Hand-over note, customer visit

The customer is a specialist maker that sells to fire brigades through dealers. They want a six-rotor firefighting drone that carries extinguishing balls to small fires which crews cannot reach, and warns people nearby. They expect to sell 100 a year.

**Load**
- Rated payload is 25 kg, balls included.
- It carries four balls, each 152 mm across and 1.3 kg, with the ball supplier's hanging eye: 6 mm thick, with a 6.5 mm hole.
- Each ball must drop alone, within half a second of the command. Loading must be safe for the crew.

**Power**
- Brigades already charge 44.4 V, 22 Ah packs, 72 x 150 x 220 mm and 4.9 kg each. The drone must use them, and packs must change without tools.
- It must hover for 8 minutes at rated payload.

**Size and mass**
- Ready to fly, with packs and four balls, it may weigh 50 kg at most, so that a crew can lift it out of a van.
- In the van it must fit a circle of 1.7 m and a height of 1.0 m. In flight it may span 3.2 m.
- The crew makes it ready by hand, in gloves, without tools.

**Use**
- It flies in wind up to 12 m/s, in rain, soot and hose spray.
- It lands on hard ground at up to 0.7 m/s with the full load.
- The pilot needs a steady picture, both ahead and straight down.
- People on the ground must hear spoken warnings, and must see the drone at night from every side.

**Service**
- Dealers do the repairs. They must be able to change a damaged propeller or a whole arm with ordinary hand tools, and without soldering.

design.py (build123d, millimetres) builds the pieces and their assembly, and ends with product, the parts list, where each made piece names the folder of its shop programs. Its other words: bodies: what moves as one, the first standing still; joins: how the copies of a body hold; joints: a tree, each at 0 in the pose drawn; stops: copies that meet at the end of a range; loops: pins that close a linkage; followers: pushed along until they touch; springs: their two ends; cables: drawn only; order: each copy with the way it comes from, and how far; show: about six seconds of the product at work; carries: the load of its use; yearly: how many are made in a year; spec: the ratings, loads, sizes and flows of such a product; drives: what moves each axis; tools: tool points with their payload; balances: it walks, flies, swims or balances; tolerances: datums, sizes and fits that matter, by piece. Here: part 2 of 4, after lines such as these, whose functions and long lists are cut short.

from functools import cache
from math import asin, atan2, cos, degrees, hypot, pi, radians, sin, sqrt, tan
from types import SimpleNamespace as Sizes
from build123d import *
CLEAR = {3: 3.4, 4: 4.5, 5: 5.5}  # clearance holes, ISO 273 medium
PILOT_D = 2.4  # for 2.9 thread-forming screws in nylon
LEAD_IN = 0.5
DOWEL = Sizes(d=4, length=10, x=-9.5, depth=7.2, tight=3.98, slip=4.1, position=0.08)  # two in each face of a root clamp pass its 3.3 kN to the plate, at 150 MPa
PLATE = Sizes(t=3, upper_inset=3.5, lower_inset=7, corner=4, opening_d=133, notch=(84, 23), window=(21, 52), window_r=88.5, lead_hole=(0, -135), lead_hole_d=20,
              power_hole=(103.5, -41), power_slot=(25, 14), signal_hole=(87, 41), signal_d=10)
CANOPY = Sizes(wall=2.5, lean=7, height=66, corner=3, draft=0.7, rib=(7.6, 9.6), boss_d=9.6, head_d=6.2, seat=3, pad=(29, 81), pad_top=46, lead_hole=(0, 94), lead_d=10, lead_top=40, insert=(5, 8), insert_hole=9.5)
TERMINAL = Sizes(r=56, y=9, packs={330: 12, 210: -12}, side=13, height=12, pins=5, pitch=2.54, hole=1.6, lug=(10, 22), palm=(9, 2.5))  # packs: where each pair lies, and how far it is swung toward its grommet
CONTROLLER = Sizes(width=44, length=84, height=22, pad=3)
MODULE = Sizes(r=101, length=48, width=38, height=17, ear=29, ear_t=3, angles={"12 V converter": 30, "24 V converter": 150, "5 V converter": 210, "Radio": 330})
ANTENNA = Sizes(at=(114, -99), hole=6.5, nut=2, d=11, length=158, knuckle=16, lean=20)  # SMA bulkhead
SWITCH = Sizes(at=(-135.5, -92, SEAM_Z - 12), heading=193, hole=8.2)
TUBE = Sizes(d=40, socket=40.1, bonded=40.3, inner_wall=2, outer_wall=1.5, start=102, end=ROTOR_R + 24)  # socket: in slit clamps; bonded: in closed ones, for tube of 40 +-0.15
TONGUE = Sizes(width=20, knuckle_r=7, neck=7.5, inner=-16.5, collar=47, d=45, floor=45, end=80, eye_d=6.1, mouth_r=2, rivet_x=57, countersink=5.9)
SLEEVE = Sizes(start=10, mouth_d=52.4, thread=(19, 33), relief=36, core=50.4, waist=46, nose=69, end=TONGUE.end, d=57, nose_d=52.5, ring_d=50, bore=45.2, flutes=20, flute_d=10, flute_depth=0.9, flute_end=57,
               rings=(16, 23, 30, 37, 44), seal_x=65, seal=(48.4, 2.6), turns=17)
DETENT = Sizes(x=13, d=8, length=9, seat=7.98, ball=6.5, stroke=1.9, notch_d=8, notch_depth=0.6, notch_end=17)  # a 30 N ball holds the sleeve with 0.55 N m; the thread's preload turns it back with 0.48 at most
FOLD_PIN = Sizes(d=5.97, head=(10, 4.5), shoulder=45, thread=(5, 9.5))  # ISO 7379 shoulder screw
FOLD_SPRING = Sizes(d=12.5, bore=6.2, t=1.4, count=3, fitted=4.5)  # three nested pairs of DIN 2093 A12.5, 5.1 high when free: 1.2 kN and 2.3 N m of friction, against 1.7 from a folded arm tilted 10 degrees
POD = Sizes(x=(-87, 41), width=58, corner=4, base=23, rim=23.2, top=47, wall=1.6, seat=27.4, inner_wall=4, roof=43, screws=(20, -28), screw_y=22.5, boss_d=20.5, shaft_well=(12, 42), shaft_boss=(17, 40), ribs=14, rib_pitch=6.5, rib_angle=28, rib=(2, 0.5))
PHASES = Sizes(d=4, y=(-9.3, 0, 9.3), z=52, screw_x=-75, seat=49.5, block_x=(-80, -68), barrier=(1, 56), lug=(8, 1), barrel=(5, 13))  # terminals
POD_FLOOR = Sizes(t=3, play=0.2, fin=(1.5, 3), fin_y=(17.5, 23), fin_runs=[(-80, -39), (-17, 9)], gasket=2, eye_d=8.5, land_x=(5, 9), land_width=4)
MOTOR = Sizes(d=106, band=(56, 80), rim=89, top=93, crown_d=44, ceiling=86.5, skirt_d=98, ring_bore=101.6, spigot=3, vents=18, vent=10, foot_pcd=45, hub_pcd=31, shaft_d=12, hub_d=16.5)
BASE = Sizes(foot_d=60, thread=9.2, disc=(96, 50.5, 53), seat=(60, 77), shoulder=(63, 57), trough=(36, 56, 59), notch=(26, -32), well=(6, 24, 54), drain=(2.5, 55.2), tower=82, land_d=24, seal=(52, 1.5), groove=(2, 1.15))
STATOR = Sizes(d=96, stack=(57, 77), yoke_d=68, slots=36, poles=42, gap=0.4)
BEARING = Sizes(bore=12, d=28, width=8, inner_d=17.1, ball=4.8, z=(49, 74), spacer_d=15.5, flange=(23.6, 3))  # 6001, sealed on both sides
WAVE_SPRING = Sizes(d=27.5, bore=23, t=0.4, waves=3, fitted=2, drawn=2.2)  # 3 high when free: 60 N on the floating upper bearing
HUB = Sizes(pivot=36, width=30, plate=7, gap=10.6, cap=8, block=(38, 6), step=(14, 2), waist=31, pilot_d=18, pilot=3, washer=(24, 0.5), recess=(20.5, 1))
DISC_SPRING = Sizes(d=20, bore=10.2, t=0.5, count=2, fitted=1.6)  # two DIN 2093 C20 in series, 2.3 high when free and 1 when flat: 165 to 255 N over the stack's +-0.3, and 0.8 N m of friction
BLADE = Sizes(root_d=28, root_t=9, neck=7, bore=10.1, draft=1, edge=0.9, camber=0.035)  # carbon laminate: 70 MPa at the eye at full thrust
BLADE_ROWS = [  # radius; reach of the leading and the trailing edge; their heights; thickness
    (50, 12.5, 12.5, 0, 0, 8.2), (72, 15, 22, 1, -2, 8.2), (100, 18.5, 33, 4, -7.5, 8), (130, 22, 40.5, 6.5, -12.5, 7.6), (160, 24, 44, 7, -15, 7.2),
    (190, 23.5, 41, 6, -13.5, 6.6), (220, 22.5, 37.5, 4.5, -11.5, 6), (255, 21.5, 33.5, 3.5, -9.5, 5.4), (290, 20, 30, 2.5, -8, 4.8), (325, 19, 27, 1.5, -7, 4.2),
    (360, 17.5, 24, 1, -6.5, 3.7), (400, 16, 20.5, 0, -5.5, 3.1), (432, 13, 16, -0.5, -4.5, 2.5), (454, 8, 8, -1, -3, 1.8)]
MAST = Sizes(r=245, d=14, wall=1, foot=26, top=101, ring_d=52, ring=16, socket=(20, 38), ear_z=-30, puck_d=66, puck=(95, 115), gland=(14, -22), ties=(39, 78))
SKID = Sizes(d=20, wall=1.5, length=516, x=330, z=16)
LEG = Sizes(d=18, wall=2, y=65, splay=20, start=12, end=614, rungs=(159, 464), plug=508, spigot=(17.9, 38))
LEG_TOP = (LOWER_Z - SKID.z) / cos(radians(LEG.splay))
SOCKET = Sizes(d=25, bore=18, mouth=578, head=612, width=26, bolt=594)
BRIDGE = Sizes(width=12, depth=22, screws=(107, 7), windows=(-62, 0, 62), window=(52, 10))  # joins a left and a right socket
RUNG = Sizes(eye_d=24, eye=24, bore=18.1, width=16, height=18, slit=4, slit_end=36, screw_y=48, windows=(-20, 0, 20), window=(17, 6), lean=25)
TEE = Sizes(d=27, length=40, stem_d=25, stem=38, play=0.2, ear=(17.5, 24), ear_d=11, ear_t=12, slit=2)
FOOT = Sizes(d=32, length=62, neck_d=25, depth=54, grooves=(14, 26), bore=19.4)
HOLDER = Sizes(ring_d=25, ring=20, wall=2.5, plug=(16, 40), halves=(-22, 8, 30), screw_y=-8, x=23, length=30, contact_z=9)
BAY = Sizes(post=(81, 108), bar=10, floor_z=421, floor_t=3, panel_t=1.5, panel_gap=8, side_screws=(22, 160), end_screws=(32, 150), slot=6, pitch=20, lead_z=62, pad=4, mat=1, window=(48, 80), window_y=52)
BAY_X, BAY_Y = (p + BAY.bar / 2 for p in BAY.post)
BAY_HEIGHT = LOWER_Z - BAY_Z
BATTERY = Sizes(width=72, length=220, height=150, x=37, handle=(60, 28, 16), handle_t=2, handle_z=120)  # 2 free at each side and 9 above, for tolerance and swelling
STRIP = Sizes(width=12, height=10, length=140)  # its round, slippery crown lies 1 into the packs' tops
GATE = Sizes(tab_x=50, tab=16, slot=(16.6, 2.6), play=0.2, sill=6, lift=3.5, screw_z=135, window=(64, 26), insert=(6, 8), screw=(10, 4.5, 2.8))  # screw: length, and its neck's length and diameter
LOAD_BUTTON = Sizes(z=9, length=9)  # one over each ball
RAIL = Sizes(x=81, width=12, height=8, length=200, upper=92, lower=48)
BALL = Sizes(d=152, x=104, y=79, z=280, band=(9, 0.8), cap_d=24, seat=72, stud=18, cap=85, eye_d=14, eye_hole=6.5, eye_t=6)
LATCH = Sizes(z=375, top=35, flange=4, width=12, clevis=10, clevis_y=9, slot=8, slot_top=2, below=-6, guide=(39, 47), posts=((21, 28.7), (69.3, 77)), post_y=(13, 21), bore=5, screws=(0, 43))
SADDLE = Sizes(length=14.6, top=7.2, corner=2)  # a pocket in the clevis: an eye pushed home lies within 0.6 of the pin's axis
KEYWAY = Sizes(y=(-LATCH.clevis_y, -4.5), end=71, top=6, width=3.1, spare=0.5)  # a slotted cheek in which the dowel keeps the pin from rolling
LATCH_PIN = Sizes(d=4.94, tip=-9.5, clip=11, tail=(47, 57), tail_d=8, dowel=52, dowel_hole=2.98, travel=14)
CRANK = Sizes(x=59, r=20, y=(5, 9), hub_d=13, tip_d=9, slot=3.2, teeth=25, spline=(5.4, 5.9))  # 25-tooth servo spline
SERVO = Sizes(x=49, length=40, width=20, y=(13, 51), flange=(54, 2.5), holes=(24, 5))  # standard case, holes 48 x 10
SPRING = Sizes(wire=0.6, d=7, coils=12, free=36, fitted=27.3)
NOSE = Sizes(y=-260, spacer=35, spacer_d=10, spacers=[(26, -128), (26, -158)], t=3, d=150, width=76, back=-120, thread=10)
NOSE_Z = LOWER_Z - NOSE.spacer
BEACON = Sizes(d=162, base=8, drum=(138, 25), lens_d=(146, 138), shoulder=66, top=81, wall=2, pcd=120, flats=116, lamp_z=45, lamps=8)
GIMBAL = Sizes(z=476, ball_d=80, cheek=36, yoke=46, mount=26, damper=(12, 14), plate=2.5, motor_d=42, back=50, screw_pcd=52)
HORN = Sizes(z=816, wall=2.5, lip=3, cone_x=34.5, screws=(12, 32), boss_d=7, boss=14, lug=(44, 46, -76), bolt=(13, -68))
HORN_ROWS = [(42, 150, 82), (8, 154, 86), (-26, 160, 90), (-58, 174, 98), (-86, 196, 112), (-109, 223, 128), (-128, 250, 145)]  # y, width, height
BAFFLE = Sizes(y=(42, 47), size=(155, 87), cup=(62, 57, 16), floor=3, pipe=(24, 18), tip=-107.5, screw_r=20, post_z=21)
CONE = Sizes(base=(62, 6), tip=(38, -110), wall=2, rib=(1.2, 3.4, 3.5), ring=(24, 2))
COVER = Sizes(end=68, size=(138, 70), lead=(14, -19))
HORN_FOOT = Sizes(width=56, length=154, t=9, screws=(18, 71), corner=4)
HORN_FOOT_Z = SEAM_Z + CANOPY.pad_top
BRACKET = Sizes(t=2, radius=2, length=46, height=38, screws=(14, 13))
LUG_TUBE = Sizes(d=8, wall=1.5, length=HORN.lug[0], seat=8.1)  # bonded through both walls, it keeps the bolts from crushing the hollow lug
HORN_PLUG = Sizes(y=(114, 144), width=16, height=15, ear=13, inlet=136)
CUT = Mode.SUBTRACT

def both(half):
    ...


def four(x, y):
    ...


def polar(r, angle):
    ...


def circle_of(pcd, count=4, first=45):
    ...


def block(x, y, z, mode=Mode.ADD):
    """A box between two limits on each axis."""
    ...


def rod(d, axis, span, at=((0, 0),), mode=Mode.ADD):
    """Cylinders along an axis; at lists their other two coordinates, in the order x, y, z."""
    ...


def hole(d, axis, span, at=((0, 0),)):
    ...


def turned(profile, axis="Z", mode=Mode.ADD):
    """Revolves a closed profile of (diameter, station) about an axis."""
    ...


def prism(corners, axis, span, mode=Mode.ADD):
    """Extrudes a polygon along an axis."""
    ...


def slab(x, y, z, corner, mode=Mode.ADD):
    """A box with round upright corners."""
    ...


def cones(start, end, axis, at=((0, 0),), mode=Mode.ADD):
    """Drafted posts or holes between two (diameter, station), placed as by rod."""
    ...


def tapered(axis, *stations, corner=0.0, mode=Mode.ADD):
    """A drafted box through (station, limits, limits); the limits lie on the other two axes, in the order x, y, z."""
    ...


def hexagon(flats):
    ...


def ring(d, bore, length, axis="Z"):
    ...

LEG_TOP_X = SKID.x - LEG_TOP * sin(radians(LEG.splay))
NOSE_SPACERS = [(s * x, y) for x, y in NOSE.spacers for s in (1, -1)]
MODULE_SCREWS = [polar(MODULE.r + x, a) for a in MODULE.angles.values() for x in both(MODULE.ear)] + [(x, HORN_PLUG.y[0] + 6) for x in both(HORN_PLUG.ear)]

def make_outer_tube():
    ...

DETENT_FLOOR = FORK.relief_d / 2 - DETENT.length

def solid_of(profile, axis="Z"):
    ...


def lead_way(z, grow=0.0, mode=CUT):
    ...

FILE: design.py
def camber_line(row, share):
    """A point (y, z) of a blade section's middle line, from the leading edge (0) to the trailing edge (1)."""
    _, lead, trail, lead_z, trail_z, _ = row
    return lead - share * (lead + trail), lead_z + share * (trail_z - lead_z) + 4 * BLADE.camber * (lead + trail - 2 * BLADE_ROWS[0][1] * (row == BLADE_ROWS[0])) * share * (1 - share)


def on_section(row, share, rise):
    y, z = camber_line(row, share)
    return Vector(row[0] - HUB.pivot, y, z + rise)


def blade_section(row):
    shares = (0.012, 0.05, 0.12, 0.22, 0.35, 0.5, 0.67, 0.84, 1)
    stations = [(share, 1) for share in shares[::-1]] + [(0, 0)] + [(share, -1) for share in shares]
    points = [on_section(row, s, side * ((row[5] - BLADE.edge / 3) * 1.3 * sqrt(s) * (1 - s) + BLADE.edge / 2 * s)) for s, side in stations]
    return Wire([Edge.make_spline(points, parameters=[1 - side * sqrt(s) for s, side in stations]), Edge.make_line(points[-1], points[0])])


@cache
def make_blade_ccw():
    """Its origin is the pivot; the leading edge is toward +y."""
    r, half = BLADE.root_d / 2, BLADE.root_t / 2
    lean = half * tan(radians(BLADE.draft))
    with BuildPart() as part:
        for z, inset in ((-half, lean), (0, 0), (half, lean)):
            with BuildSketch(Plane.XY.offset(z)):
                with Locations((BLADE.neck / 2, 0)):
                    SlotCenterToCenter(BLADE.neck, 2 * (r - inset))
        loft(ruled=True)
        add(Solid.make_loft([blade_section(row) for row in BLADE_ROWS]))
        hole(BLADE.bore, "Z", both(half))
    return part.part


def make_blade_cw():
    other_hand = make_blade_ccw()
    with BuildPart() as part:
        add(other_hand)
        mirror(about=Plane.XZ, mode=Mode.REPLACE)
    return part.part


# ======================================================================== Landing gear


def make_leg():
    bore, top, (spigot_d, spigot) = LEG.d - 2 * LEG.wall, LEG.end - LEG.start, LEG.spigot
    with BuildPart() as part:
        turned([(bore, 0), (LEG.d, 0), (LEG.d, top - spigot), (spigot_d, top - spigot), (spigot_d, top), (bore, top)])  # the end is sized for its socket
        hole(4.1, "Y", both(LEG.d), [(0, SOCKET.bolt - LEG.start)])
    return part.part


def make_skid():
    return ring(SKID.d, SKID.d - 2 * SKID.wall, SKID.length, "Y")


def make_leg_bridge():
    """The splayed legs bend it by 32 N m for each g at 60 kg, which the lower plate alone would not bear. Its origin is the middle of its top."""
    mouth, head, floor, bolt = (station - LEG_TOP for station in (SOCKET.mouth, SOCKET.head, LEG.end, SOCKET.bolt))
    half, splay = SOCKET.width / 2, radians(LEG.splay)
    heel = (-BRIDGE.depth - head * cos(splay)) / sin(splay)
    with BuildPart() as socket:
        prism([(heel, head), (half, head), (half, -half * tan(splay)), (heel + BRIDGE.depth * sin(splay), head + BRIDGE.depth * cos(splay))], "Y", both(half))
        rod(SOCKET.d, "Z", (mouth, head))
        turned([(0, mouth), (SOCKET.bore + 2 * LEAD_IN, mouth), (SOCKET.bore, mouth + LEAD_IN), (SOCKET.bore, floor), (0, floor)], mode=CUT)
        hole(4.1, "Y", both(SOCKET.d), [(0, bolt)])
    with BuildPart() as part:
        with Locations(*[Rot(0, 0, turn) * Pos(LEG_TOP_X, 0, 0) * Rot(0, -LEG.splay, 0) for turn in (0, 180)]):
            add(socket.part)
        with BuildSketch(Plane.XZ) as web:
            Rectangle(2 * (LEG_TOP_X + heel * cos(splay) - head * sin(splay)), BRIDGE.depth, align=(Align.CENTER, Align.MAX))
            with Locations(*[(x, -BRIDGE.depth / 2) for x in BRIDGE.windows]):
                SlotOverall(*BRIDGE.window, mode=CUT)
        extrude(web.sketch, BRIDGE.width / 2, both=True)
        hole(4, "Z", (-9, 0), four(*BRIDGE.screws))
    return part.part


def make_rung():
    eyes = [(0, y) for y in both(LEG.y)]
    with BuildPart() as part:
        with BuildSketch() as truss:
            Rectangle(RUNG.width, 2 * LEG.y)
            with Locations(*eyes):
                Circle(RUNG.eye_d / 2)
            fillet([v for v in truss.vertices() if abs(abs(v.X) - RUNG.width / 2) < 0.01], 4.5)
            with Locations(*[(0, y) for y in RUNG.windows]):
                SlotOverall(*RUNG.window, rotation=90 - RUNG.lean, mode=CUT)
        extrude(amount=RUNG.height / 2, both=True)
        rod(RUNG.eye_d, "Z", both(RUNG.eye / 2), eyes)
        hole(RUNG.bore, "Z", both(RUNG.eye), eyes)
        for s in (1, -1):
            block(both(RUNG.slit / 2), (s * RUNG.slit_end, s * LEG.y), both(RUNG.eye), CUT)
            hole(RUNG.slit, "Z", both(RUNG.eye), [(0, s * RUNG.slit_end)])
            block((-RUNG.width, 0), [s * RUNG.slit_end + h for h in both(RUNG.slit / 2)], both(RUNG.eye), CUT)  # frees the inboard jaw
            hole(CLEAR[3], "X", (0, RUNG.width), [(s * RUNG.screw_y, 0)])
            hole(3, "X", (-RUNG.width, 0), [(s * RUNG.screw_y, 0)])
    return part.part


def make_tee():
    """Slit from above, so that its two screws close it on leg and skid alike."""
    ears = [(y, TEE.ear[1]) for y in both(TEE.ear[0] - 3)]
    with BuildPart() as part:
        rod(TEE.d, "Y", both(TEE.length / 2))
        rod(TEE.stem_d, "Z", (0, TEE.stem))
        chamfer(part.edges().filter_by(GeomType.CIRCLE), 1)
        rod(TEE.ear_d, "X", both(TEE.ear_t / 2), ears)
        block(both(TEE.ear_t / 2), both(TEE.ear[0]), (0, TEE.ear[1]))
        hole(SKID.d + TEE.play, "Y", both(TEE.length))
        hole(LEG.d + TEE.play, "Z", (LEG.start, TEE.stem))
        block(both(TEE.slit / 2), both(TEE.length), (0, TEE.stem), CUT)
        hole(CLEAR[3], "X", both(TEE.d), ears)
        for s in (1, -1):
            hole(7.5, "X", (s * TEE.ear_t / 2, s * TEE.d), ears)
    return part.part


def foot_profile():
    f = FOOT
    grooves = [p for z in f.grooves for p in ((f.d, z - 1.5), (f.d - 2, z - 0.5), (f.d - 2, z + 0.5), (f.d, z + 1.5))]
    return [(f.d - 14, 0), (f.d - 7, 1.5), (f.d - 2, 5), (f.d, 9), *grooves, (f.d, 36), (f.d - 2, 44), (f.neck_d + 1, 52), (f.neck_d, f.length)]


def make_foot():
    with BuildPart() as part:
        add(solid_of(foot_profile()))
        hole(FOOT.bore, "Z", (FOOT.length - FOOT.depth, FOOT.length))
    return part.part


def make_plug_holder():
    (t, height), wall, ear_x = HOLDER.plug, HOLDER.wall, -HOLDER.ring_d / 2 - 4
    with BuildPart() as part:
        block((HOLDER.x - t / 2 - wall - 2, HOLDER.x + t / 2 + wall), both(HOLDER.length / 2), both(height / 2 + wall))
        chamfer(part.edges().filter_by(Axis.Y), 2)
        rod(HOLDER.ring_d, "Z", both(HOLDER.ring / 2))
        block((ear_x - 5, 0), both(6), both(HOLDER.ring / 2))
        hole(LEG.d + 0.1, "Z", both(height))
        block((ear_x - 5, 0), both(0.6), both(height), CUT)
        hole(CLEAR[3], "Y", both(6), [(ear_x, 0)])
        block((HOLDER.x - t / 2 - 0.3, HOLDER.x + t / 2), both(HOLDER.length), both(height / 2 + 0.15), CUT)
        hole(CLEAR[3], "X", (HOLDER.x, HOLDER.x + t), [(HOLDER.screw_y, 0)])
    return part.part


# ======================================================================== Battery bay and ball rack


def make_bay_post():
    with BuildPart() as part:
        block(both(BAY.bar / 2), both(BAY.bar / 2), (0, BAY_HEIGHT))
        hole(4, "Z", (0, 11))
        hole(4, "Z", (BAY_HEIGHT - 11, BAY_HEIGHT))
        hole(3, "X", both(BAY.bar), [(0, z) for z in BAY.side_screws])
        hole(3, "Y", both(BAY.bar), [(0, z) for z in BAY.end_screws])
        hole(GATE.insert[0], "Y", both(BAY.bar), [(0, GATE.screw_z)])
    return part.part


def bay_panel(half, screw_x, screw_heights, field, rim=18, notch=None, tiers=2):
    """A flat panel with tiers of slanted cooling slots, within field of its middle. notch is (x, height, length, width, corner) of a pair of notches."""
    height = BAY_HEIGHT - BAY.panel_gap
    with BuildPart() as part:
        with BuildSketch():
            RectangleRounded(2 * half, height, 3, align=(Align.CENTER, Align.MIN))
            for low, high in ((18, height / 2 - 7), (height / 2 + 7, height - rim))[:tiers]:
                for start in range(-300, 120, BAY.pitch):
                    a, b = max(low, -field - start), min(high, field - start)
                    if b - a > BAY.slot:
                        SlotCenterPoint((start + (a + b) / 2, (a + b) / 2), (start + b, b), BAY.slot, mode=CUT)
            if notch:
                with Locations(*[(x, notch[1]) for x in both(notch[0])]):
                    RectangleRounded(*notch[2:], mode=CUT)
        extrude(amount=BAY.panel_t)
        hole(CLEAR[3], "Z", (0, BAY.panel_t), [(x, z) for x in both(screw_x) for z in screw_heights])
    return part.part


def make_side_panel():
    ways = (LEG.y, BAY_HEIGHT, BRIDGE.width + 2, 2 * BRIDGE.depth + 2, 1.5)  # for the leg bridges
    with BuildPart() as part:
        add(bay_panel(BAY_Y, BAY.post[1], BAY.side_screws, BAY_Y - 19, 24, ways))
        hole(SWITCH.hole, "Z", (0, BAY.panel_t), [(x, LOAD_BUTTON.z) for x in both(BALL.y)])
    return part.part


def make_front_panel():
    return bay_panel(BAY_X + BAY.panel_t, BAY.post[0], BAY.end_screws, BAY_X - 17)


GATE_SCREWS = [(x, GATE.screw_z) for x in both(BAY.post[0])]


def make_bay_gate():
    """Two tabs stand in the floor; its two screws are wound through tapped holes, and stay captive on their necks."""
    ways = (BAY_X + BAY.panel_t, BAY.lead_z, 74, 32, 11)  # for the battery leads
    through, (width, height) = (0, BAY.panel_t), GATE.window
    with BuildPart() as part:
        add(bay_panel(BAY_X + BAY.panel_t, BAY.post[0], [GATE.screw_z], BAY_X - 46, notch=ways, tiers=1))
        for s in (1, -1):
            slab([s * GATE.tab_x + h for h in both(GATE.tab / 2)], both(BAY.floor_t), through, 1)
            slab([s * BATTERY.x + h for h in both(width / 2)], [BAY.mat + BATTERY.handle_z + h for h in both(height / 2)], through, 3, CUT)
        hole(4, "Z", through, GATE_SCREWS)
    return part.part


def make_battery_pad():
    with BuildPart() as part:
        slab(both(BATTERY.width - 4), both(6), (0, BAY.pad), 3)
    return part.part


def floor_windows(z):
    width, length = BAY.window
    for x, y in four(BATTERY.x, BAY.window_y):
        slab([x + h for h in both(width / 2)], [y + h for h in both(length / 2)], z, 10, CUT)


def make_battery_mat():
    with BuildPart() as part:
        slab(both(BATTERY.x + BATTERY.width / 2), both(BATTERY.length / 2 + 2), (0, BAY.mat), 3)
        floor_windows((0, BAY.mat))
    return part.part


def make_post_liner():
    with BuildPart() as part:
        slab(both(BATTERY.height / 2), both(BAY.bar / 2), (0, BAY.mat), 2)
    return part.part


def make_bay_floor():
    through = (0, BAY.floor_t)
    with BuildPart() as part:
        slab(both(BAY_X + 2), (-BAY_Y - 2, BAY_Y + GATE.sill), through, 4)
        floor_windows(through)
        for x in both(GATE.tab_x):
            block([x + h for h in both(GATE.slot[0] / 2)], [BAY_Y + BAY.panel_t + GATE.play - h for h in (GATE.slot[1], 0)], through, CUT)
        hole(CLEAR[4], "Z", through, four(*BAY.post) + four(RAIL.x, RAIL.upper))
    return part.part


def make_rack_rail():
    with BuildPart() as part:
        block(both(RAIL.width / 2), both(RAIL.length / 2), (0, RAIL.height))
        hole(4, "Z", (0, RAIL.height), [(0, y) for y in both(RAIL.upper) + both(RAIL.lower)])
    return part.part


def make_rack_plate():
    through = (0, PLATE.t)
    with BuildPart() as part:
        with BuildSketch() as outline:
            Rectangle(2 * RAIL.x + 20, 2 * BALL.y)
            with Locations(*[(0, y) for y in both(BALL.y)]):
                Rectangle(2 * (BALL.x + LATCH.clevis), 2 * LATCH.post_y[1])
            Rectangle(2 * RAIL.x - 20, 2 * (BALL.y - LATCH.post_y[1]), mode=CUT)
            fillet(outline.vertices(), 6)
        extrude(amount=PLATE.t)
        hole(CLEAR[4], "Z", through, four(RAIL.x, RAIL.lower) + [p for x in LATCH.screws for p in four(BALL.x - x, BALL.y)])
    return part.part


SERVO_SCREWS = [(SERVO.x + x, CRANK.r + z) for x, z in four(*SERVO.holes)]
KEYWAY_ENDS = (LATCH_PIN.dowel - KEYWAY.spare, LATCH_PIN.dowel + LATCH_PIN.travel + KEYWAY.spare)


def make_release_frame():
    """Its origin lies on the pin's axis, in the middle of the clevis."""
    f = LATCH
    with BuildPart() as part:
        block((-f.clevis, f.posts[1][1]), (-f.clevis_y, f.post_y[1]), (f.top - f.flange, f.top))
        block(both(f.clevis), both(f.clevis_y), (f.below, f.top))
        block(f.guide, (-f.clevis_y, f.width / 2), (f.below, f.top))
        block((f.guide[1], KEYWAY.end), KEYWAY.y, (f.below, KEYWAY.top))
        for x in f.posts:
            block(x, f.post_y, (CRANK.r - SERVO.width / 2, f.top))
        block(both(f.slot / 2), both(f.clevis_y), (f.below, f.slot_top), CUT)
        slab(both(f.slot / 2), both(SADDLE.length / 2), (f.slot_top, SADDLE.top), SADDLE.corner, CUT)
        with BuildSketch(Plane.XZ):
            SlotCenterPoint((sum(KEYWAY_ENDS) / 2, 0), (KEYWAY_ENDS[1], 0), KEYWAY.width)
        extrude(amount=f.clevis_y, mode=CUT)
        hole(f.bore, "X", (-f.clevis, f.guide[1]))
        hole(3, "Y", f.post_y, SERVO_SCREWS)
        hole(4, "Z", (f.top - 9, f.top), [(x, 0) for x in f.screws])
    return part.part


def release_pin_profile():
    p = LATCH_PIN
    return [(p.d - 2, p.tip), (p.d, p.tip + 1), (p.d, p.clip), (4, p.clip), (4, p.clip + 0.75), (p.d, p.clip + 0.75), (p.d, p.tail[0]), (p.tail_d, p.tail[0]), (p.tail_d, p.tail[1])]


def make_release_pin():
    with BuildPart() as part:
        add(solid_of(release_pin_profile(), "X"))
        hole(LATCH_PIN.dowel_hole, "Y", both(LATCH_PIN.tail_d), [(LATCH_PIN.dowel, 0)])
    return part.part


def spline(play=0.0):
    return [polar((CRANK.spline[k % 2] - play) / 2, 180 * k / CRANK.teeth) for k in range(2 * CRANK.teeth)]


def make_crank():
    t, tip = CRANK.y[1] - CRANK.y[0], CRANK.r + 2
    lean = degrees(asin((CRANK.hub_d - CRANK.tip_d) / 2 / tip))
    with BuildPart() as part:
        with BuildSketch():
            with BuildLine():
                hub = CenterArc((0, 0), CRANK.hub_d / 2, 90 - lean, 180 + 2 * lean)
                end = CenterArc((tip, 0), CRANK.tip_d / 2, lean - 90, 180 - 2 * lean)
                Line(hub @ 1, end @ 0)
                Line(end @ 1, hub @ 0)
            make_face()
            SlotCenterPoint((CRANK.r + 0.6, 0), (tip, 0), CRANK.slot, mode=CUT)
        extrude(amount=t)
        prism(spline(), "Z", (0, t), CUT)
    return part.part


def make_pin_spring():
    return ring(SPRING.d, SPRING.d - 2 * SPRING.wire, SPRING.fitted)


# ======================================================================== Nose and horn

BEACON_SCREWS = circle_of(BEACON.pcd, 3, -90)


def make_nose_bracket():
    """Its origin lies under the beacon."""
    through = (0, NOSE.t)
    with BuildPart() as part:
        with BuildSketch() as outline:
            Circle(NOSE.d / 2)
            Rectangle(NOSE.width, NOSE.back - NOSE.y, align=(Align.CENTER, Align.MIN))
            fillet([v for v in outline.vertices() if v.Y > 1], 8)
        extrude(amount=NOSE.t)
        hole(CLEAR[4], "Z", through, BEACON_SCREWS + [(x, y - NOSE.y) for x, y in NOSE_SPACERS])
        hole(3, "Z", through, four(GIMBAL.mount, GIMBAL.mount))
        hole(PLATE.lead_hole_d, "Z", through, [(0, PLATE.lead_hole[1] - NOSE.y)])
    return part.part


def oval(y, width, height):
    with BuildSketch(Plane.XZ.offset(-y)) as section:
        SlotOverall(width, height)
    return section.sketch.face()


def horn_body(wall):
    """The flare, set in by a wall."""
    sections = []
    for k, (y, width, height) in enumerate(HORN_ROWS):
        a, b = HORN_ROWS[max(k - 1, 0)], HORN_ROWS[min(k + 1, len(HORN_ROWS) - 1)]
        across, upright = (2 * wall * hypot(1, (b[n] - a[n]) / 2 / (b[0] - a[0])) for n in (1, 2))
        sections.append(oval(y, width - across, height - upright).outer_wire())
    return Solid.make_loft(sections)


def make_horn(drilled=True):
    (mouth, width, height), (back, _, throat), (lug_width, lug_length, lug_z) = HORN_ROWS[-1], HORN_ROWS[0], HORN.lug
    with BuildPart() as lip:
        extrude(oval(mouth, width + 2, height + 2), HORN.lip, dir=(0, -1, 0))
        extrude(oval(mouth, width - 5, height - 5), HORN.lip, dir=(0, -1, 0), mode=CUT)
        fillet(lip.edges().group_by(Axis.Y)[0], 1.2)
    with BuildPart() as part:
        for inset, lean, mode in ((0.2, 0.5, Mode.ADD), (0.2 + HORN.wall, -0.5, CUT)):  # the hollow lug
            tapered("Z", *[(z, both(lug_width / 2 - inset + grow), both(lug_length / 2 - inset + grow)) for z, grow in ((lug_z, 0), (-30, lean))], corner=4 - inset, mode=mode)
        add(horn_body(0))
        add(horn_body(HORN.wall), mode=CUT)
        add(lip.part)
        for x, z in four(*HORN.screws):
            web = (z, (throat / 2 - 1) * z / abs(z))
            tapered("Y", (back, (x - 1, x + 1), web), (back - HORN.boss, (x - 0.8, x + 0.8), web))
        cones((HORN.boss_d, back), (HORN.boss_d - 0.5, back - HORN.boss), "Y", four(*HORN.screws))
        cones((PILOT_D + 0.15, back), (PILOT_D - 0.15, back - HORN.boss), "Y", four(*HORN.screws), CUT)
        if drilled:
            hole(LUG_TUBE.seat, "X", both(lug_width), [(y, HORN.bolt[1]) for y in both(HORN.bolt[0])])
    return part.part


CONE_AXES = [(x, 0) for x in both(HORN.cone_x)]
DRIVER_SCREWS = [(x, z) for x in both(HORN.cone_x) for z in both(BAFFLE.screw_r)]


def make_horn_baffle():
    """Closes the throat; each driver sits in a cup and speaks through a pipe into its cone."""
    (cup_d, cup_bore, cup_y), (pipe_d, pipe_bore) = BAFFLE.cup, BAFFLE.pipe
    posts = [(0, z) for z in both(BAFFLE.post_z)]
    with BuildPart() as part:
        extrude(oval(BAFFLE.y[0], *BAFFLE.size), BAFFLE.y[1] - BAFFLE.y[0], dir=(0, 1, 0))
        fillet(part.edges().filter_by(Axis.Y, reverse=True), 1.5)
        rod(cup_d, "Y", (cup_y, BAFFLE.y[0]), CONE_AXES)
        rod(pipe_d, "Y", (BAFFLE.tip, cup_y), CONE_AXES)
        rod(7, "Y", (BAFFLE.y[1], BAFFLE.y[1] + 4), posts)
        hole(cup_bore, "Y", (cup_y + BAFFLE.floor, BAFFLE.y[1]), CONE_AXES)
        hole(pipe_bore, "Y", (BAFFLE.tip + 10, BAFFLE.y[1]), CONE_AXES)
        hole(13, "Z", both(pipe_d), [(x, BAFFLE.tip + 18) for x, _ in CONE_AXES])
        hole(PILOT_D, "Y", (BAFFLE.tip, BAFFLE.tip + 10), CONE_AXES)
        hole(CLEAR[3], "Y", (cup_y, cup_y + BAFFLE.floor), DRIVER_SCREWS)
        hole(CLEAR[3], "Y", BAFFLE.y, four(*HORN.screws))
        hole(PILOT_D, "Y", (BAFFLE.y[0], BAFFLE.y[1] + 4), posts)
    return part.part


def make_horn_cone():
    (base_d, base), (tip_d, tip), (thin, thick, rib) = CONE.base, CONE.tip, CONE.rib
    seat_d, floor = BAFFLE.pipe[0] + 0.3, BAFFLE.tip
    with BuildPart() as part:
        turned([(0, tip), (tip_d, tip), (base_d, base), (0, base)], "Y")
        fillet(part.edges().filter_by(GeomType.CIRCLE).sort_by(Axis.Y)[0], 4)
        fins = [(tip + 6, both(thin / 2), both(tip_d / 2 + rib)), (base, both(thick / 2), both(base_d / 2 + 1))]
        tapered("Y", *fins)
        tapered("Y", *[(y, v, u) for y, u, v in fins])
        seat = [(seat_d, floor), (seat_d + 0.3, floor + 5), (seat_d + 2.7, floor + 5), (seat_d + 3, floor)]  # centres it on the pipe
        turned([(0, floor), *seat, (tip_d - 2 * CONE.wall, floor), (base_d - 2 * CONE.wall, base), (0, base)], "Y", CUT)
        hole(CLEAR[3], "Y", (tip, base))
    return part.part


def make_cone_ring():
    d, t = CONE.ring
    with BuildPart() as part:
        turned([(CLEAR[3], 0), (d, 0), (d, t), (d - 2, t + 1), (d - 6, t + 1), (d - 8, t), (CLEAR[3], t)])
    return part.part


def make_horn_cover():
    start, (_, width, height) = BAFFLE.y[1], HORN_ROWS[0]
    screws, wall = four(*HORN.screws), 2 * HORN.wall
    with BuildPart() as part:
        loft([oval(start, width, height), oval(COVER.end, COVER.size[0] + 8, COVER.size[1] + 8)])
        fillet(part.edges().group_by(Axis.Y)[-1], 6)
        loft([oval(start, width - wall, height - wall), oval(COVER.end - PLATE.t, *COVER.size)], mode=CUT)
        rod(HORN.boss_d + 2, "Y", (start, COVER.end - PLATE.t), screws)
        hole(CANOPY.head_d, "Y", (start + 3, COVER.end), screws)
        hole(CLEAR[3], "Y", (start, COVER.end), screws)
        hole(CANOPY.lead_d, "Y", (start, COVER.end), [COVER.lead])
    return part.part


def make_horn_foot():
    f = HORN_FOOT
    with BuildPart() as part:
        slab(both(f.width / 2), both(f.length / 2), (0, f.t), f.corner)
        for y in ((24, 58), (-58, -24)):
            slab(both(f.width / 2 - 4), y, (0, f.t - 2.5), 6, CUT)
        hole(CLEAR[4], "Z", (0, f.t), four(*f.screws))
        hole(4, "Z", (0, f.t), four(*BRACKET.screws))
    return part.part


def make_lug_tube():
    return ring(LUG_TUBE.d, LUG_TUBE.d - 2 * LUG_TUBE.wall, LUG_TUBE.length, "X")


BRACKET_BOLT_Z = HORN.z + HORN.bolt[1] - HORN_FOOT_Z - HORN_FOOT.t


def make_horn_bracket():
    b, inner = BRACKET, HORN.lug[0] / 2
    with BuildPart() as part:
        with BuildSketch(Plane.XZ) as section:
            Rectangle(2 * (inner + b.t), b.height, align=(Align.CENTER, Align.MIN))
            fillet(section.vertices().group_by(Axis.Y)[0], b.radius + b.t)
            with Locations((0, b.t)):
                RectangleRounded(2 * inner, 2 * b.height, b.radius, align=(Align.CENTER, Align.MIN), mode=CUT)
        extrude(amount=b.length / 2, both=True)
        hole(CLEAR[4], "Z", (0, b.t), four(*b.screws))
        hole(CLEAR[4], "X", both(2 * inner), [(y, BRACKET_BOLT_Z) for y in both(HORN.bolt[0])])
    return part.part


# ======================================================================== Bought units


def make_stator():
    low, high = STATOR.stack
    with BuildPart() as part:
        with BuildSketch(Plane.XY.offset(low)):
            Circle(STATOR.yoke_d / 2)
            with PolarLocations(STATOR.d / 2 - 7.6, STATOR.slots):
                Rectangle(15, 5)  # a wound tooth
            Circle(BASE.seat[0] / 2, mode=CUT)
        extrude(amount=high - low)
        for z, rise in ((low, -3), (high, 3)):  # end turns
            turned([(STATOR.yoke_d + 1, z), (STATOR.d - 4, z), (STATOR.d - 7, z + rise), (STATOR.yoke_d + 4, z + rise)])
    return part.part


def make_magnet_ring():
    inner = STATOR.d / 2 + STATOR.gap
    with BuildPart() as part:
        turned([(MOTOR.ring_bore, MOTOR.band[0]), (MOTOR.d - 2, MOTOR.band[0]), (MOTOR.d, MOTOR.band[0] + 1), (MOTOR.d, MOTOR.band[1]), (MOTOR.ring_bore, MOTOR.band[1])])
        with BuildSketch(Plane.XY.offset(STATOR.stack[0] - 0.5)):
            with PolarLocations(inner + 1.5, STATOR.poles):
                Rectangle(3, 6)
        extrude(amount=STATOR.stack[1] - STATOR.stack[0])
    return part.part


def bearing_ring(outer):
    b = BEARING
    with BuildPart() as part:
        add(ring(b.d, b.inner_d + 0.4, b.width) if outer else ring(b.inner_d, b.bore, b.width))
        with Locations((0, 0, b.width / 2)):
            Torus((b.d + b.bore) / 4, b.ball / 2 + 0.02 * outer, mode=CUT if outer else Mode.ADD)
    return part.part


ESC_Z = POD.base + POD_FLOOR.t
PHASE_SCREWS = [(PHASES.screw_x, y) for y in PHASES.y]


def make_speed_controller():
    top, pitch, (barrier_t, barrier_top) = ESC_Z + 4.6, PHASES.y[2], PHASES.barrier
    with BuildPart() as part:
        block((-52, 20), both(15), (ESC_Z, ESC_Z + 3))  # power transistors on their spreader
        block((-80, 36), both(17), (ESC_Z + 3, top))  # board
        rod(10, "Y", both(15), [(x, top + 4.8) for x in (-60, -49, -38)])  # capacitors
        block(PHASES.block_x, both(1.5 * pitch + barrier_t / 2), (ESC_Z, PHASES.seat))  # phase terminals, with a barrier on each side
        for k in (-1.5, -0.5, 0.5, 1.5):
            block(PHASES.block_x, [k * pitch + h for h in both(barrier_t / 2)], (PHASES.seat, barrier_top))
        hole(4, "Z", (PHASES.seat - 7, PHASES.seat), PHASE_SCREWS)
        lead_way((ESC_Z - 2, ESC_Z + 3), -0.1, Mode.ADD)  # gland of its own supply, signal and lamp leads, potted into the floor
        block((-28, -18), both(5), (top, ESC_Z + 6))  # processor
    return part.part


def make_phase_lug():
    (d, t), (barrel_d, end) = PHASES.lug, PHASES.barrel
    with BuildPart() as part:
        rod(d, "Z", (0, t))
        block((0, d), both(barrel_d / 2 - 0.5), (0, t))
        rod(barrel_d, "X", (d / 2 + 1, end), [(0, PHASES.z - PHASES.seat + 0.05)])
        hole(4.3, "Z", (0, t))
    return part.part


def make_flight_controller():
    c = CONTROLLER
    with BuildPart() as part:
        slab(both(c.width / 2), both(c.length / 2), (0, c.height - 4), 4)
        slab(both(19), both(19), (c.height - 4, c.height + 6), 3)  # inertial unit
        for y in (-30, -10, 10, 30):
            block(both(c.width / 2 + 2), (y - 7, y + 7), (9, 17))  # keyed sockets
    return part.part

def module(finned):
    m = MODULE
    with BuildPart() as part:
        slab(both(m.length / 2), both(m.width / 2), (0, m.height), 2)
        slab(both(m.ear + 4), both(5), (0, m.ear_t), 2)
        hole(CLEAR[3], "Z", (0, m.ear_t), [(x, 0) for x in both(m.ear)])
        block((-m.length / 2 - 1.5, 0), both(15), (7, 14))  # sockets
        for y in range(-12, 13, 6) if finned else ():
            block(both(m.length), (y - 1.5, y + 1.5), (m.height - 2.5, m.height), CUT)
    return part.part


def make_motor_plug():
    """An XT90 pair lying on the board; its origin lies between the solder pins."""
    with BuildPart() as part:
        prism([(-10.5, 0), (7.5, 0), (10.5, 3), (10.5, 7), (7.5, 10), (-10.5, 10)], "X", (-2, 38))
    return part.part


def make_horn_plug():
    p = HORN_PLUG
    with BuildPart() as part:
        slab(both(p.width / 2), p.y, (0, p.height), 2)
        slab(both(p.ear + 4), (p.y[0] + 2, p.y[0] + 10), (0, MODULE.ear_t), 2)
        hole(CLEAR[3], "Z", (0, MODULE.ear_t), MODULE_SCREWS[-2:])
    return part.part


LUG_Z = TERMINAL.height + TERMINAL.lug[0] / 2 + 0.1


def make_terminal():
    half, top, (d, length), (palm, t) = TERMINAL.side / 2, TERMINAL.height, TERMINAL.lug, TERMINAL.palm
    with BuildPart() as part:
        block(both(half), both(half), (0, top))
        block((-half, palm), both(half), (top, top + t))
        rod(d, "X", (half + 1, length), [(0, LUG_Z)])  # crimped lug
        prism(hexagon(10), "Z", (top + t, top + t + 4))
    return part.part


def standoff(length):
    with BuildPart() as part:
        prism(hexagon(5.5), "Z", (0, length))
        rod(3, "Z", (-6, 0))
        hole(3, "Z", (length - 7, length))
    return part.part


def grommet(length, width, wall):
    """For a 3 mm panel with a round or oblong hole."""
    with BuildPart() as part:
        for grow, z, mode in ((length / 6, (-1.5, 0), Mode.ADD), (0, (0, PLATE.t), Mode.ADD), (4, (PLATE.t, PLATE.t + 1.5), Mode.ADD), (-2 * wall, (-1.5, PLATE.t + 1.5), CUT)):
            with BuildSketch(Plane.XY.offset(z[0])):
                SlotOverall(length + grow, width + grow, rotation=90) if length > width else Circle((width + grow) / 2)
            extrude(amount=z[1] - z[0], mode=mode)
    return part.part


def push_switch(length):
    with BuildPart() as part:
        turned([(0, -length), (8, -length), (8, 0), (11, 0), (11, 1.5), (6, 1.5), (6, 3), (0, 3)], "X")
    return part.part


DETENT_BALL_Z = SLEEVE.mouth_d / 2 + DETENT.notch_depth - DETENT.ball / 2 - DETENT_FLOOR


def make_detent_case():
    d, low = DETENT, DETENT_BALL_Z - DETENT.stroke
    with BuildPart() as part:
        turned([(0, 0), (d.d - 2 * LEAD_IN, 0), (d.d, LEAD_IN), (d.d, d.length), (0, d.length)])
        with BuildSketch(Plane.XZ):
            with Locations((0, (low + DETENT_BALL_Z) / 2)):
                SlotCenterToCenter(d.stroke, d.ball + 0.04, rotation=90)
            Rectangle(d.d, 2 * d.length, align=Align.MIN, mode=Mode.INTERSECT)
        revolve(axis=Axis.Z, mode=CUT)
    return part.part


def make_detent_ball():
    with BuildPart() as part:
        with Locations((0, 0, DETENT_BALL_Z)):
            Sphere(DETENT.ball / 2)
    return part.part


def make_antenna_socket():
    with BuildPart() as part:
        prism(hexagon(9), "Z", (PLATE.t, PLATE.t + 3))
        rod(4, "Z", (0, PLATE.t + 8))
        rod(6.35, "Z", (-9, PLATE.t))
    return part.part


def make_antenna_base():
    with BuildPart() as part:
        rod(ANTENNA.d, "Z", (-ANTENNA.knuckle + 2, 0))
        hole(6.35, "Z", (-8, 0))
        with Locations((0, 0, -ANTENNA.knuckle)):
            Sphere(5, mode=CUT)
    return part.part


def make_antenna_whip():
    with BuildPart() as part:
        Sphere(5)
        turned([(0, -2), (6, -2), (6, -5), (ANTENNA.d + 2, -9), (ANTENNA.d + 2, -120), (ANTENNA.d - 2, 2 - ANTENNA.length), (5, -ANTENNA.length), (0, -ANTENNA.length)])
    return part.part


def make_satellite_receiver():
    low, high = MAST.puck
    with BuildPart() as part:
        rod(MAST.puck_d, "Z", (low + 2, high - 2))
        fillet(part.edges().filter_by(GeomType.CIRCLE), 7.5)
        turned([(0, low), (24, low), (24, low + 3), (48, high - 3), (44, high), (0, high)])
        rod(6, "Z", (low - 2, low + 6), [MAST.gland])
        hole(MAST.d + 0.2, "Z", (low, MAST.top))
    return part.part


def cable_tie(d, width):
    with BuildPart() as part:
        rod(d + 2.6, "X", (0, width))
        block((-0.5, width + 0.5), both(width / 2 + 1), (d / 2, d / 2 + width + 1))
        hole(d, "X", (-1, width + 1))
    return part.part


def make_battery():
    b, (width, reach, height) = BATTERY, BATTERY.handle
    with BuildPart() as part:
        for inset, mode in ((0, Mode.ADD), (b.handle_t, CUT)):
            slab(both(width / 2 - inset), (0, b.length / 2 + reach - inset), [b.handle_z + h for h in both(height / 2)], 12 - inset, mode)
        with BuildSketch(Plane.XZ):
            RectangleRounded(b.width, b.height, 5, align=(Align.CENTER, Align.MIN))
        extrude(amount=b.length / 2, both=True)
    return part.part


def make_battery_strip():
    """It hangs from z = 0."""
    with BuildPart() as part:
        with BuildSketch(Plane.YZ):
            SlotOverall(2 * STRIP.height, STRIP.width, rotation=90)
            Rectangle(2 * STRIP.width, STRIP.height, align=(Align.CENTER, Align.MIN), mode=CUT)
        extrude(amount=STRIP.length / 2, both=True)
    return part.part


def connector_half(fixed):
    (t, height), (front, parting, rear) = HOLDER.plug, HOLDER.halves
    with BuildPart() as part:
        block(both(t / 2), (parting, front if fixed else rear), both(height / 2))
        chamfer(part.edges().filter_by(Axis.Y).group_by(Axis.Z)[-1], 3)
        rod(12, "Y", (parting - 12, parting), [(0, z) for z in both(HOLDER.contact_z)], CUT if fixed else Mode.ADD)  # contacts
        if fixed:
            hole(3, "X", (t / 2 - 7, t / 2), [(HOLDER.screw_y, 0)])
    return part.part


def make_servo():
    (flange_length, flange_t), face = SERVO.flange, LATCH.post_y[1]
    z = [CRANK.r + h for h in both(SERVO.width / 2)]
    with BuildPart() as part:
        block([SERVO.x + h for h in both(SERVO.length / 2)], SERVO.y, z)
        fillet(part.edges().filter_by(Axis.Y), 2)
        block([SERVO.x + h for h in both(flange_length / 2)], (face, face + flange_t), (z[0] + 1, z[1] - 1))
        hole(CLEAR[3], "Y", SERVO.y, SERVO_SCREWS)
        hole(8.05, "Y", (SERVO.y[0], SERVO.y[0] + 8), [(CRANK.x, CRANK.r)])
    return part.part


def make_servo_output():
    """Drawn in the crank's coordinates."""
    t = CRANK.y[1] - CRANK.y[0]
    with BuildPart() as part:
        rod(8, "Z", (CRANK.y[1] - SERVO.y[0] - 8, 0))
        prism(spline(0.04), "Z", (0, t - 0.2))
        hole(3, "Z", (-5, t))
    return part.part


def make_ball():
    width, rise = BALL.band
    with BuildPart() as part:
        Sphere(BALL.d / 2, rotation=(90, 0, 0))
        rod(BALL.d + 2 * rise, "Y", both(width / 2))  # the band over the fuse
        hole(BALL.cap_d + 0.4, "Z", (BALL.seat, BALL.d))
        hole(10, "Z", (BALL.seat - BALL.stud - 3, BALL.seat))
    return part.part


def make_ball_eye():
    centre = LATCH.z - BALL.z + (LATCH_PIN.d - BALL.eye_hole) / 2
    with BuildPart() as part:
        rod(BALL.cap_d, "Z", (BALL.seat, BALL.cap))
        fillet(part.edges().sort_by(Axis.Z)[-1], 2)
        rod(10, "Z", (BALL.seat - BALL.stud, BALL.seat))
        block(both(BALL.eye_t / 2), both(BALL.eye_d / 2), (BALL.cap, centre))
        rod(BALL.eye_d, "X", both(BALL.eye_t / 2), [(0, centre)])
        hole(BALL.eye_hole, "X", both(BALL.eye_t), [(0, centre)])
    return part.part


def make_beacon_base():
    b = BEACON
    with BuildPart() as part:
        turned([(0, 0), (b.d - 4, 0), (b.d, 2), (b.d, b.base), (b.drum[0], b.base), (b.drum[0] - 2, b.drum[1]), (0, b.drum[1])])
        hole(4, "Z", (0, 9), BEACON_SCREWS)
    return part.part


def make_beacon_lens():
    b = BEACON
    with BuildPart() as part:
        rod(b.d - 4, "Z", (b.base, b.base + 4))
        for inset, mode in ((0, Mode.ADD), (b.wall, CUT)):
            with BuildSketch(Plane.XZ) as half:
                with BuildLine():
                    shoulder = (b.lens_d[1] / 2 - inset, b.shoulder + 4 - inset)
                    Polyline((0, b.top - inset), (0, b.base), (b.lens_d[0] / 2 - inset, b.base), shoulder)
                    TangentArc((0, b.top - inset), shoulder, tangent=(1, 0))
                make_face()
                fillet(half.vertices().sort_by_distance((*shoulder, 0))[0], 9 - inset)
            revolve(axis=Axis.Z, mode=mode)
        rod(7, "Z", (b.base, b.base + 12), circle_of(b.lens_d[0] + 4, 4, 45))  # lugs for its own screws
    return part.part


def make_beacon_reflector():
    b = BEACON
    with BuildPart() as part:
        prism(circle_of(b.flats / cos(pi / b.lamps), b.lamps, 180 / b.lamps), "Z", (b.drum[1], b.shoulder))
        turned([(0, b.shoulder), (b.flats - 2, b.shoulder), (40, b.top - 6), (0, b.top - 6)])
        turned([(0, b.drum[1]), (80, b.drum[1]), (80, b.shoulder - 6), (12, b.shoulder - 6), (12, b.shoulder), (34, b.top - 6), (0, b.top - 6)], mode=CUT)
        with PolarLocations(b.flats / 2, b.lamps):
            with Locations(Pos(0, 0, b.lamp_z) * Rot(0, -90, 0)):
                Cone(18, 5.5, 19, align=(Align.CENTER, Align.CENTER, Align.MIN), mode=CUT)
    return part.part


def make_beacon_lamps():
    b = BEACON
    with BuildPart() as part:
        rod(79, "Z", (b.drum[1], b.shoulder - 7))
        with PolarLocations(0, b.lamps):
            rod(9, "X", (30, 45), [(0, b.lamp_z)])
        hole(74, "Z", (b.drum[1], b.shoulder))
    return part.part


GIMBAL_TOP = NOSE_Z - NOSE.t - GIMBAL.damper[1] - GIMBAL.z
YAW_Z = GIMBAL_TOP - 20


def make_gimbal_base():
    """The gimbal's five parts have their origin in the middle of the camera."""
    g = GIMBAL
    with BuildPart() as part:
        slab(both(g.mount + 8), both(g.mount + 8), (GIMBAL_TOP - g.plate, GIMBAL_TOP), 8)
        rod(g.motor_d + 4, "Z", (YAW_Z, GIMBAL_TOP))
        block(both(8), (g.mount - 6, g.mount + 8), (GIMBAL_TOP - 9, GIMBAL_TOP))  # socket
        hole(12.05, "Z", (YAW_Z, YAW_Z + 12))
        hole(CLEAR[3], "Z", (YAW_Z, GIMBAL_TOP), four(g.mount, g.mount))
    return part.part


def make_gimbal_arm():
    g, top = GIMBAL, YAW_Z - 0.5
    with BuildPart() as part:
        with BuildSketch(Plane.YZ) as side:
            Polygon((0, top), (0, top - 9), (g.back + 6, top - 9), (g.back + 6, 0), (g.back + 17, 0), (g.back + 17, top), align=None)
            fillet(side.vertices().sort_by_distance((g.back + 17, top, 0))[0], 26)
            fillet(side.vertices().sort_by_distance((g.back + 6, top - 9, 0))[0], 16)
        extrude(amount=12, both=True)
        rod(g.motor_d, "Z", (top - 11, top))
        rod(12, "Z", (top, YAW_Z + 12))
        rod(g.motor_d - 4, "Y", (g.back + 0.5, g.back + 19))
        hole(12.05, "Y", (g.back, g.back + 12))
    return part.part


def make_gimbal_yoke():
    g = GIMBAL
    with BuildPart() as part:
        slab(both(g.yoke), both(g.back), both(11), 24)
        slab(both(g.cheek + 0.5), both(g.back - 7), both(11), 16, CUT)
        block(both(g.yoke), (-g.back, 0), both(11), CUT)
        for s in (1, -1):
            turned([(0, s * (g.cheek + 0.5)), (36, s * (g.cheek + 0.5)), (36, s * (g.yoke - 1)), (30, s * (g.yoke + 2)), (0, s * (g.yoke + 2))], "X")
        hole(12.05, "X", both(g.cheek + 7))
        rod(12, "Y", (g.back, g.back + 12))
    return part.part


def make_camera():
    g, r = GIMBAL, GIMBAL.ball_d / 2
    with BuildPart() as part:
        Sphere(r, rotation=(0, 90, 0))
        block(both(g.cheek), both(r), both(r), Mode.INTERSECT)
        rod(12, "X", both(g.cheek + 7))
        rod(40, "Y", (-r + 1, 0))
        turned([(0, -r), (36, -r), (33, 4 - r), (27, 4 - r), (24, 9 - r), (0, 9 - r)], "Y", CUT)
        hole(4.5, "Y", (-r, 14 - r), circle_of(g.screw_pcd))  # the case's own screws, in their wells
        rod(3.5, "Y", (12.5 - r, 14 - r), circle_of(g.screw_pcd))
    return part.part


def make_camera_lens():
    r = GIMBAL.ball_d / 2
    return solid_of([(22, 9 - r), (22, 7.5 - r), (16, 6 - r), (6, 5 - r)], "Y")


def make_damper():
    d, height = GIMBAL.damper
    with BuildPart() as part:
        turned([(0, 0), (d, 0), (d, 3), (d - 3, height / 2), (d, height - 3), (d, height), (3, height), (3, height + NOSE.t), (0, height + NOSE.t)])
        hole(3, "Z", (0, 5))
    return part.part


def make_horn_driver():
    face = BAFFLE.cup[2] + BAFFLE.floor
    with BuildPart() as part:
        turned([(0, face + 5), (16, face + 5), (18, face), (56, face), (56, face + 12), (48, face + 12), (48, face + 26), (0, face + 26)], "Y")
        hole(3, "Y", (face, face + 7), [(0, z) for z in both(BAFFLE.screw_r)])
    return part.part


def make_amplifier():
    face = BAFFLE.y[1] + 4
    with BuildPart() as part:
        block(both(26), (face, face + 1.6), both(25))
        block(both(22), (face + 1.6, face + 11), both(14))
        hole(3.2, "Y", (face, face + 2), [(0, z) for z in both(BAFFLE.post_z)])
    return part.part


# ======================================================================== Standard parts

KEY = {3: 2, 4: 2.5, 5: 3}


def screw(standard, d, length):
    with BuildPart() as part:
        shank = [(0, -length), (0.77 * d, -length), (d, 0.12 * d - length)]
        if standard == "ISO4762":
            head = {3: 5.5, 4: 7, 5: 8.5}[d]
            outline = [*shank, (d, 0), (head, 0), (head, 0.9 * d), (0.9 * head, d)]
        elif standard == "ISO7380":
            outline = [*shank, (d, 0), (1.9 * d, 0), (1.9 * d, 0.08 * d), (1.72 * d, 0.22 * d), (0.85 * d, 0.55 * d)]
        elif standard == "ISO10642":
            outline = [*shank, (d, -0.62 * d), (2.24 * d, 0)]
        elif standard == "ISO4026":
            outline = [*shank, (d, 0)]
        elif standard == "DIN464":
            _, neck, neck_d = GATE.screw
            outline = [*shank, (d, -neck), (neck_d, -neck), (neck_d, 0), (8, 0), (8, 6), (16, 6), (16, 9.5)]
        else:
            outline = [(0, -length), (0.6, -length), (d, 0.8 * d - length), (d, 0), (5.5, 0), (5.5, 1.4), (3.6, 2.4)]
        top = outline[-1][1]
        turned([*outline, (0, top)])
        if standard.startswith("ISO"):
            prism(hexagon(KEY[d] + {"ISO4762": 0.5, "ISO4026": -0.5}.get(standard, 0)), "Z", (top - 0.4 * d, top), CUT)
    return part.part


def nut(d, flats, height, collar=0.0):
    with BuildPart() as part:
        prism(hexagon(flats), "Z", (0, height))
        if collar:
            turned([(0, height), (0.95 * flats, height), (0.8 * flats, collar), (0, collar)])
        hole(d, "Z", (0, max(height, collar)))
    return part.part


def make_fold_pin():
    p, (head_d, head), (d, length) = FOLD_PIN, FOLD_PIN.head, FOLD_PIN.thread
    tip = -p.shoulder - length
    with BuildPart() as part:
        add(solid_of([(head_d - 1, head), (head_d, head - LEAD_IN), (head_d, 0), (p.d, 0), (p.d, -p.shoulder), (d, -p.shoulder), (d, tip + LEAD_IN), (d - 1, tip)]))
        prism(hexagon(3), "Z", (head - 2.5, head), CUT)
    return part.part


def disc_springs(s):
    """A stack in series, whose top bears at the bore."""
    pitch, rim = s.fitted / s.count, 0.6
    with BuildPart() as part:
        for k in range(s.count):
            top = s.fitted - k * pitch
            inner, outer = (top, top - pitch + s.t)[::-1 if k % 2 else 1]
            face = [(s.bore, inner), (s.bore + rim, inner), (s.d - rim, outer), (s.d, outer)]
            turned(face + [(d, z - s.t) for d, z in face[::-1]])
    return part.part


def make_wave_spring():
    s, arc = WAVE_SPRING, 180 / WAVE_SPRING.waves
    with BuildPart() as part:
        add(ring(s.d, s.bore, s.drawn))
        for k in range(2 * s.waves):
            prism([(0, 0), polar(s.d, k * arc + 1), polar(s.d, (k + 1) * arc - 1)], "Z", (s.t, s.drawn) if k % 2 else (0, s.drawn - s.t), CUT)
    return part.part


def dowel(d, length):
    return solid_of([(0.8 * d, 0), (d, 0.1 * d), (d, length - 0.1 * d), (0.8 * d, length)])


RIVET_GRIP = 5.7


def make_rivet():
    head = [(1.6, 1.7), (4, 1), (5.2, 0), (3, 0)]
    return solid_of(head + [(d, -RIVET_GRIP - z) for d, z in head[::-1]])


def make_flush_rivet():
    """Its origin lies on the tongue's barrel."""
    grip, sunk = (TONGUE.d - TUBE.d) / 2 + TUBE.outer_wall + 0.1, 0.2
    return solid_of([(TONGUE.countersink - 2 * sunk, -sunk), (3, (3 - TONGUE.countersink) / 2), (3, -grip), (3.8, -grip), (4.4, -grip - 0.8), (3, -grip - 2.5)])


def e_clip(groove, d):
    with BuildPart() as part:
        add(ring(d, groove, 0.7))
        prism([(0, -0.4 * groove), (d, -0.6 * groove), (d, 0.6 * groove), (0, 0.4 * groove)], "Z", (0, 0.7), CUT)
    return part.part


def o_ring(bore, cord):
    with BuildPart() as part:
        Torus((bore + cord) / 2, cord / 2)
    return part.part

# ======================================================================== Bill of pieces

AL, AL_HARD, AL_SHEET = "aluminium 6061-T6", "aluminium 7075-T6", "aluminium 5052-H32"
BLACK, CARBON, SILVER, RED = "#1b1b1d anodised", "#2b2b2e anodised", "aluminium", "#e0161a plastic"
DARK, RUBBER = "#19191b plastic", "black rubber"
PIECES, SHAPES = {}, {}


def made(name, material, finish, **more):
    folder = name.lower().replace(" ", "_")
    PIECES[name] = {"folder": folder, "material": material, "finish": finish, **more}
    SHAPES[name] = globals()["make_" + folder]


def bought(name, sold_as, maker, finish=None, material=None, grams=None, **more):
    PIECES[name] = {key: value for key, value in dict(bought=sold_as, finish=finish, material=material, grams=grams, **more).items() if value is not None}
    SHAPES[name] = maker


def thread(d, start, end, male=False):
    return {"male": male, "d": d, "pitch": {3: 0.5, 4: 0.7, 5: 0.8, 6: 1, 6.35: 0.706, 8: 0.75, 10: 1.5}[d], "from": list(start), "to": list(end)}


def fastener(standard, d, length, finish="stainless steel"):
    kind = {"ISO4762": "Cap screw", "ISO7380": "Button screw", "ISO10642": "Countersunk screw", "ISO4026": "Set screw", "TAPPING": "Tapping screw"}[standard]
    size = f"{d}x{length}" if standard == "TAPPING" else f"M{d}x{length}"
    bought(f"{kind} {size}", f"{standard} {size}", lambda: screw(standard, d, length), finish)
    return f"{kind} {size}"


def cap(d, length):
    return fastener("ISO4762", d, length)


def button(d, length):
    return fastener("ISO7380", d, length)


def tapping(length):
    return fastener("TAPPING", 2.9, length)


for name in ("Lower plate", "Upper plate", "Controller tray", "Side panel", "Front panel", "Bay gate", "Bay floor", "Rack plate", "Nose bracket"):
    made(name, AL, CARBON)
for name in ("Root clamp", "Frame spacer", "Nose spacer", "Inner tube", "Mast", "Leg bridge", "Rung", "Bay post", "Rack rail", "Horn foot"):
    made(name, AL, BLACK)
for name in ("Leg", "Skid"):
    made(name, AL_HARD, BLACK)
for name in ("Pod clamp", "Pod floor", "Pod housing", "Terminal cover", "Motor base", "Motor bell", "Bearing spacer", "Release frame", "Lug tube"):
    made(name, AL, SILVER)
for name in ("Side shell", "Mast clamp", "Tee", "Plug holder", "Terminal guard", "Horn baffle", "Cone ring"):
    made(name, "PA12", DARK)
made("Canopy", "PC-ABS", RED)
made("Horn", "ABS", RED)
made("Horn cone", "ABS", RED)
made("Horn cover", "PA12", RED.replace("plastic", "paint"))
made("Fold fork", AL_HARD, BLACK)
made("Fold tongue", AL_HARD, BLACK)
made("Lock sleeve", AL_HARD, "#27272a anodised")
made("Fold bush", "stainless steel 303", "stainless steel")
made("Motor shaft", "stainless steel 420", "stainless steel")
made("Hub plate", AL_HARD, SILVER)
made("Hub cap", AL_HARD, SILVER)
made("Blade bush", "stainless steel 303", "stainless steel")
made("Pod lens", "PC", "clear")
for name in ("Battery mat", "Post liner"):
    made(name, "PET", DARK)
for name in ("Phase seal", "Lead bung", "Foot"):
    made(name, "rubber EPDM", RUBBER)
for name in ("Canopy gasket", "Pod gasket", "Controller pad", "Battery pad"):
    made(name, "foam", RUBBER)
made("Distribution board", "FR4", "green plastic")
made("Lamp board", "FR4", "white plastic")
made("Release pin", "stainless steel 303", "stainless steel")
made("Crank", AL_HARD, "#c4161c anodised")
made("Pin spring", "stainless steel 304", "stainless steel")
made("Horn bracket", AL_SHEET, BLACK)

OUTRUNNER = "frameless outrunner motor 9620, 36 slots, 42 poles, 100 rpm/V, 44.4 V 3700 W"
CAMERA = "three-axis gimbal camera 4K, brushless motors with magnetic encoders, 12 V 10 W"
FLASHER = "LED warning beacon 24 V 15 W"
ACTUATOR = "sealed metal-gear servo 40 x 20, 300:1, 2 N m, 5 V 6 W"
CONNECTOR = "keyed anti-spark battery connector with 12 mm contacts and signal pins, 250 A"
WHIP = "hinged whip antenna 2.4 GHz, SMA"
SEALED_BEARING = "sealed ball bearing 6001-2RS C3"
PLUNGER = "press-in spring ball plunger 8 x 9, 30 N"
bought("Stator", OUTRUNNER, make_stator, "copper", "steel", 530)
bought("Magnet ring", OUTRUNNER, make_magnet_ring, BLACK, "steel", 220)
bought("Bearing outer", SEALED_BEARING, lambda: bearing_ring(outer=True), "steel", "bearing steel 100Cr6", 15)
bought("Bearing inner", SEALED_BEARING, lambda: bearing_ring(outer=False), "steel", "bearing steel 100Cr6", 7)
bought("Wave spring", "bearing preload wave washer 27.5 x 23 x 0.4", make_wave_spring, "stainless steel", "stainless spring steel 301", 0.6, flexible=True)
bought("Base ring", "ORING 52x1.5", lambda: o_ring(*BASE.seal))
bought("Phase lug", "crimp ring lug M4 for 6 mm2", make_phase_lug, "zinc steel", "copper", 1.5)
for hand, maker in (("CCW", make_blade_ccw), ("CW", make_blade_cw)):
    bought("Blade " + hand, f"36 inch folding propeller blade {hand}, carbon-epoxy, from a balanced pair", maker, "#333336 plastic", "carbon fibre laminate", 120)
bought("Outer tube", "roll-wrapped carbon tube 40 x 37, ground outside, cut and drilled to order", make_outer_tube, "#2b2b2e plastic", "carbon fibre laminate", 143)
bought("Fold pin", "ISO7379 shoulder screw 6 x 45, M5", make_fold_pin, "stainless steel", "stainless steel", 14,
       threads=[thread(FOLD_PIN.thread[0], (0, 0, -FOLD_PIN.shoulder), (0, 0, -FOLD_PIN.shoulder - FOLD_PIN.thread[1]), male=True)])
bought("Fold spring", "six disc springs DIN2093 A12.5, 12.5 x 6.2 x 0.7", lambda: disc_springs(FOLD_SPRING), "stainless steel", "stainless spring steel 301", 3)
bought("Detent case", PLUNGER, make_detent_case, "stainless steel", "stainless steel", 1.2)
bought("Detent ball", PLUNGER, make_detent_ball, "stainless steel", "stainless steel", 1.1)
bought("Shaft washer", "ISO7093 M5 large washer", lambda: ring(15, 5.3, 1.2), "stainless steel", "stainless steel", 1.5)
bought("Blade washer", "nylon thrust washer 10.2 x 24 x 0.5", lambda: ring(HUB.washer[0], DISC_SPRING.bore, HUB.washer[1]), "white plastic", "PA6", 0.2)
bought("Disc spring", "two disc springs DIN2093 C20, 20 x 10.2 x 0.5", lambda: disc_springs(DISC_SPRING), "stainless steel", "stainless spring steel 301", 1.8, flexible=True)
bought("Speed controller", "sensorless speed controller board 44.4 V 100 A, with phase terminals, 1 m leads and 5 V lamp output", make_speed_controller, "#1d3b2a plastic", "FR4", 85,
       threads=[thread(4, (*p, PHASES.seat), (*p, PHASES.seat - 7)) for p in PHASE_SCREWS])
bought("Sleeve ring", "ORING 45x2", lambda: o_ring(TONGUE.d, 2))
bought("Sealing washer", "ISO7092 M3 nylon washer", lambda: ring(6, 3.2, 0.5), "white plastic", "PA6", 0.01)
bought("Rivet", f"RIVET 3x{RIVET_GRIP}", make_rivet, SILVER)
bought("Pin clip", "DIN6799 4", lambda: e_clip(4, 9))
bought("Flush rivet", "ISO15984 countersunk blind rivet 3 x 8", make_flush_rivet, "stainless steel", "stainless steel", 0.5, set=True)
bought("Root dowel", f"ISO2338 {DOWEL.d}x{DOWEL.length}", lambda: dowel(DOWEL.d, DOWEL.length))
bought("Drive dowel", "ISO2338 3x18", lambda: dowel(3, CRANK.y[1] - KEYWAY.y[0]))
bought("Lock nut M3", "ISO10511 M3", lambda: nut(3, 5.5, 2.4, 4))
bought("Lock nut M4", "ISO10511 M4", lambda: nut(4, 7, 3.2, 5))
bought("Washer M3", "ISO7089 M3", lambda: ring(7, 3.2, 0.5))
bought("Horn insert", "INSERT M4x8", lambda: ring(CANOPY.insert[0], 4, -CANOPY.insert[1]))
bought("Thumb screw", "captive knurled thumb screw M4 x 10, DIN464 head", lambda: screw("DIN464", 4, GATE.screw[0]), "stainless steel", "stainless steel", 8, threads=[thread(4, (0, 0, -GATE.screw[1]), (0, 0, -GATE.screw[0]), male=True)])
bought("Gate insert", "self-locking threaded insert M4 in M6 x 8", lambda: ring(GATE.insert[0], 4, -GATE.insert[1]), "stainless steel", "stainless steel", 1,
       threads=[thread(d, (0, 0, 0), (0, 0, -GATE.insert[1]), male) for d, male in ((GATE.insert[0], True), (4, False))])
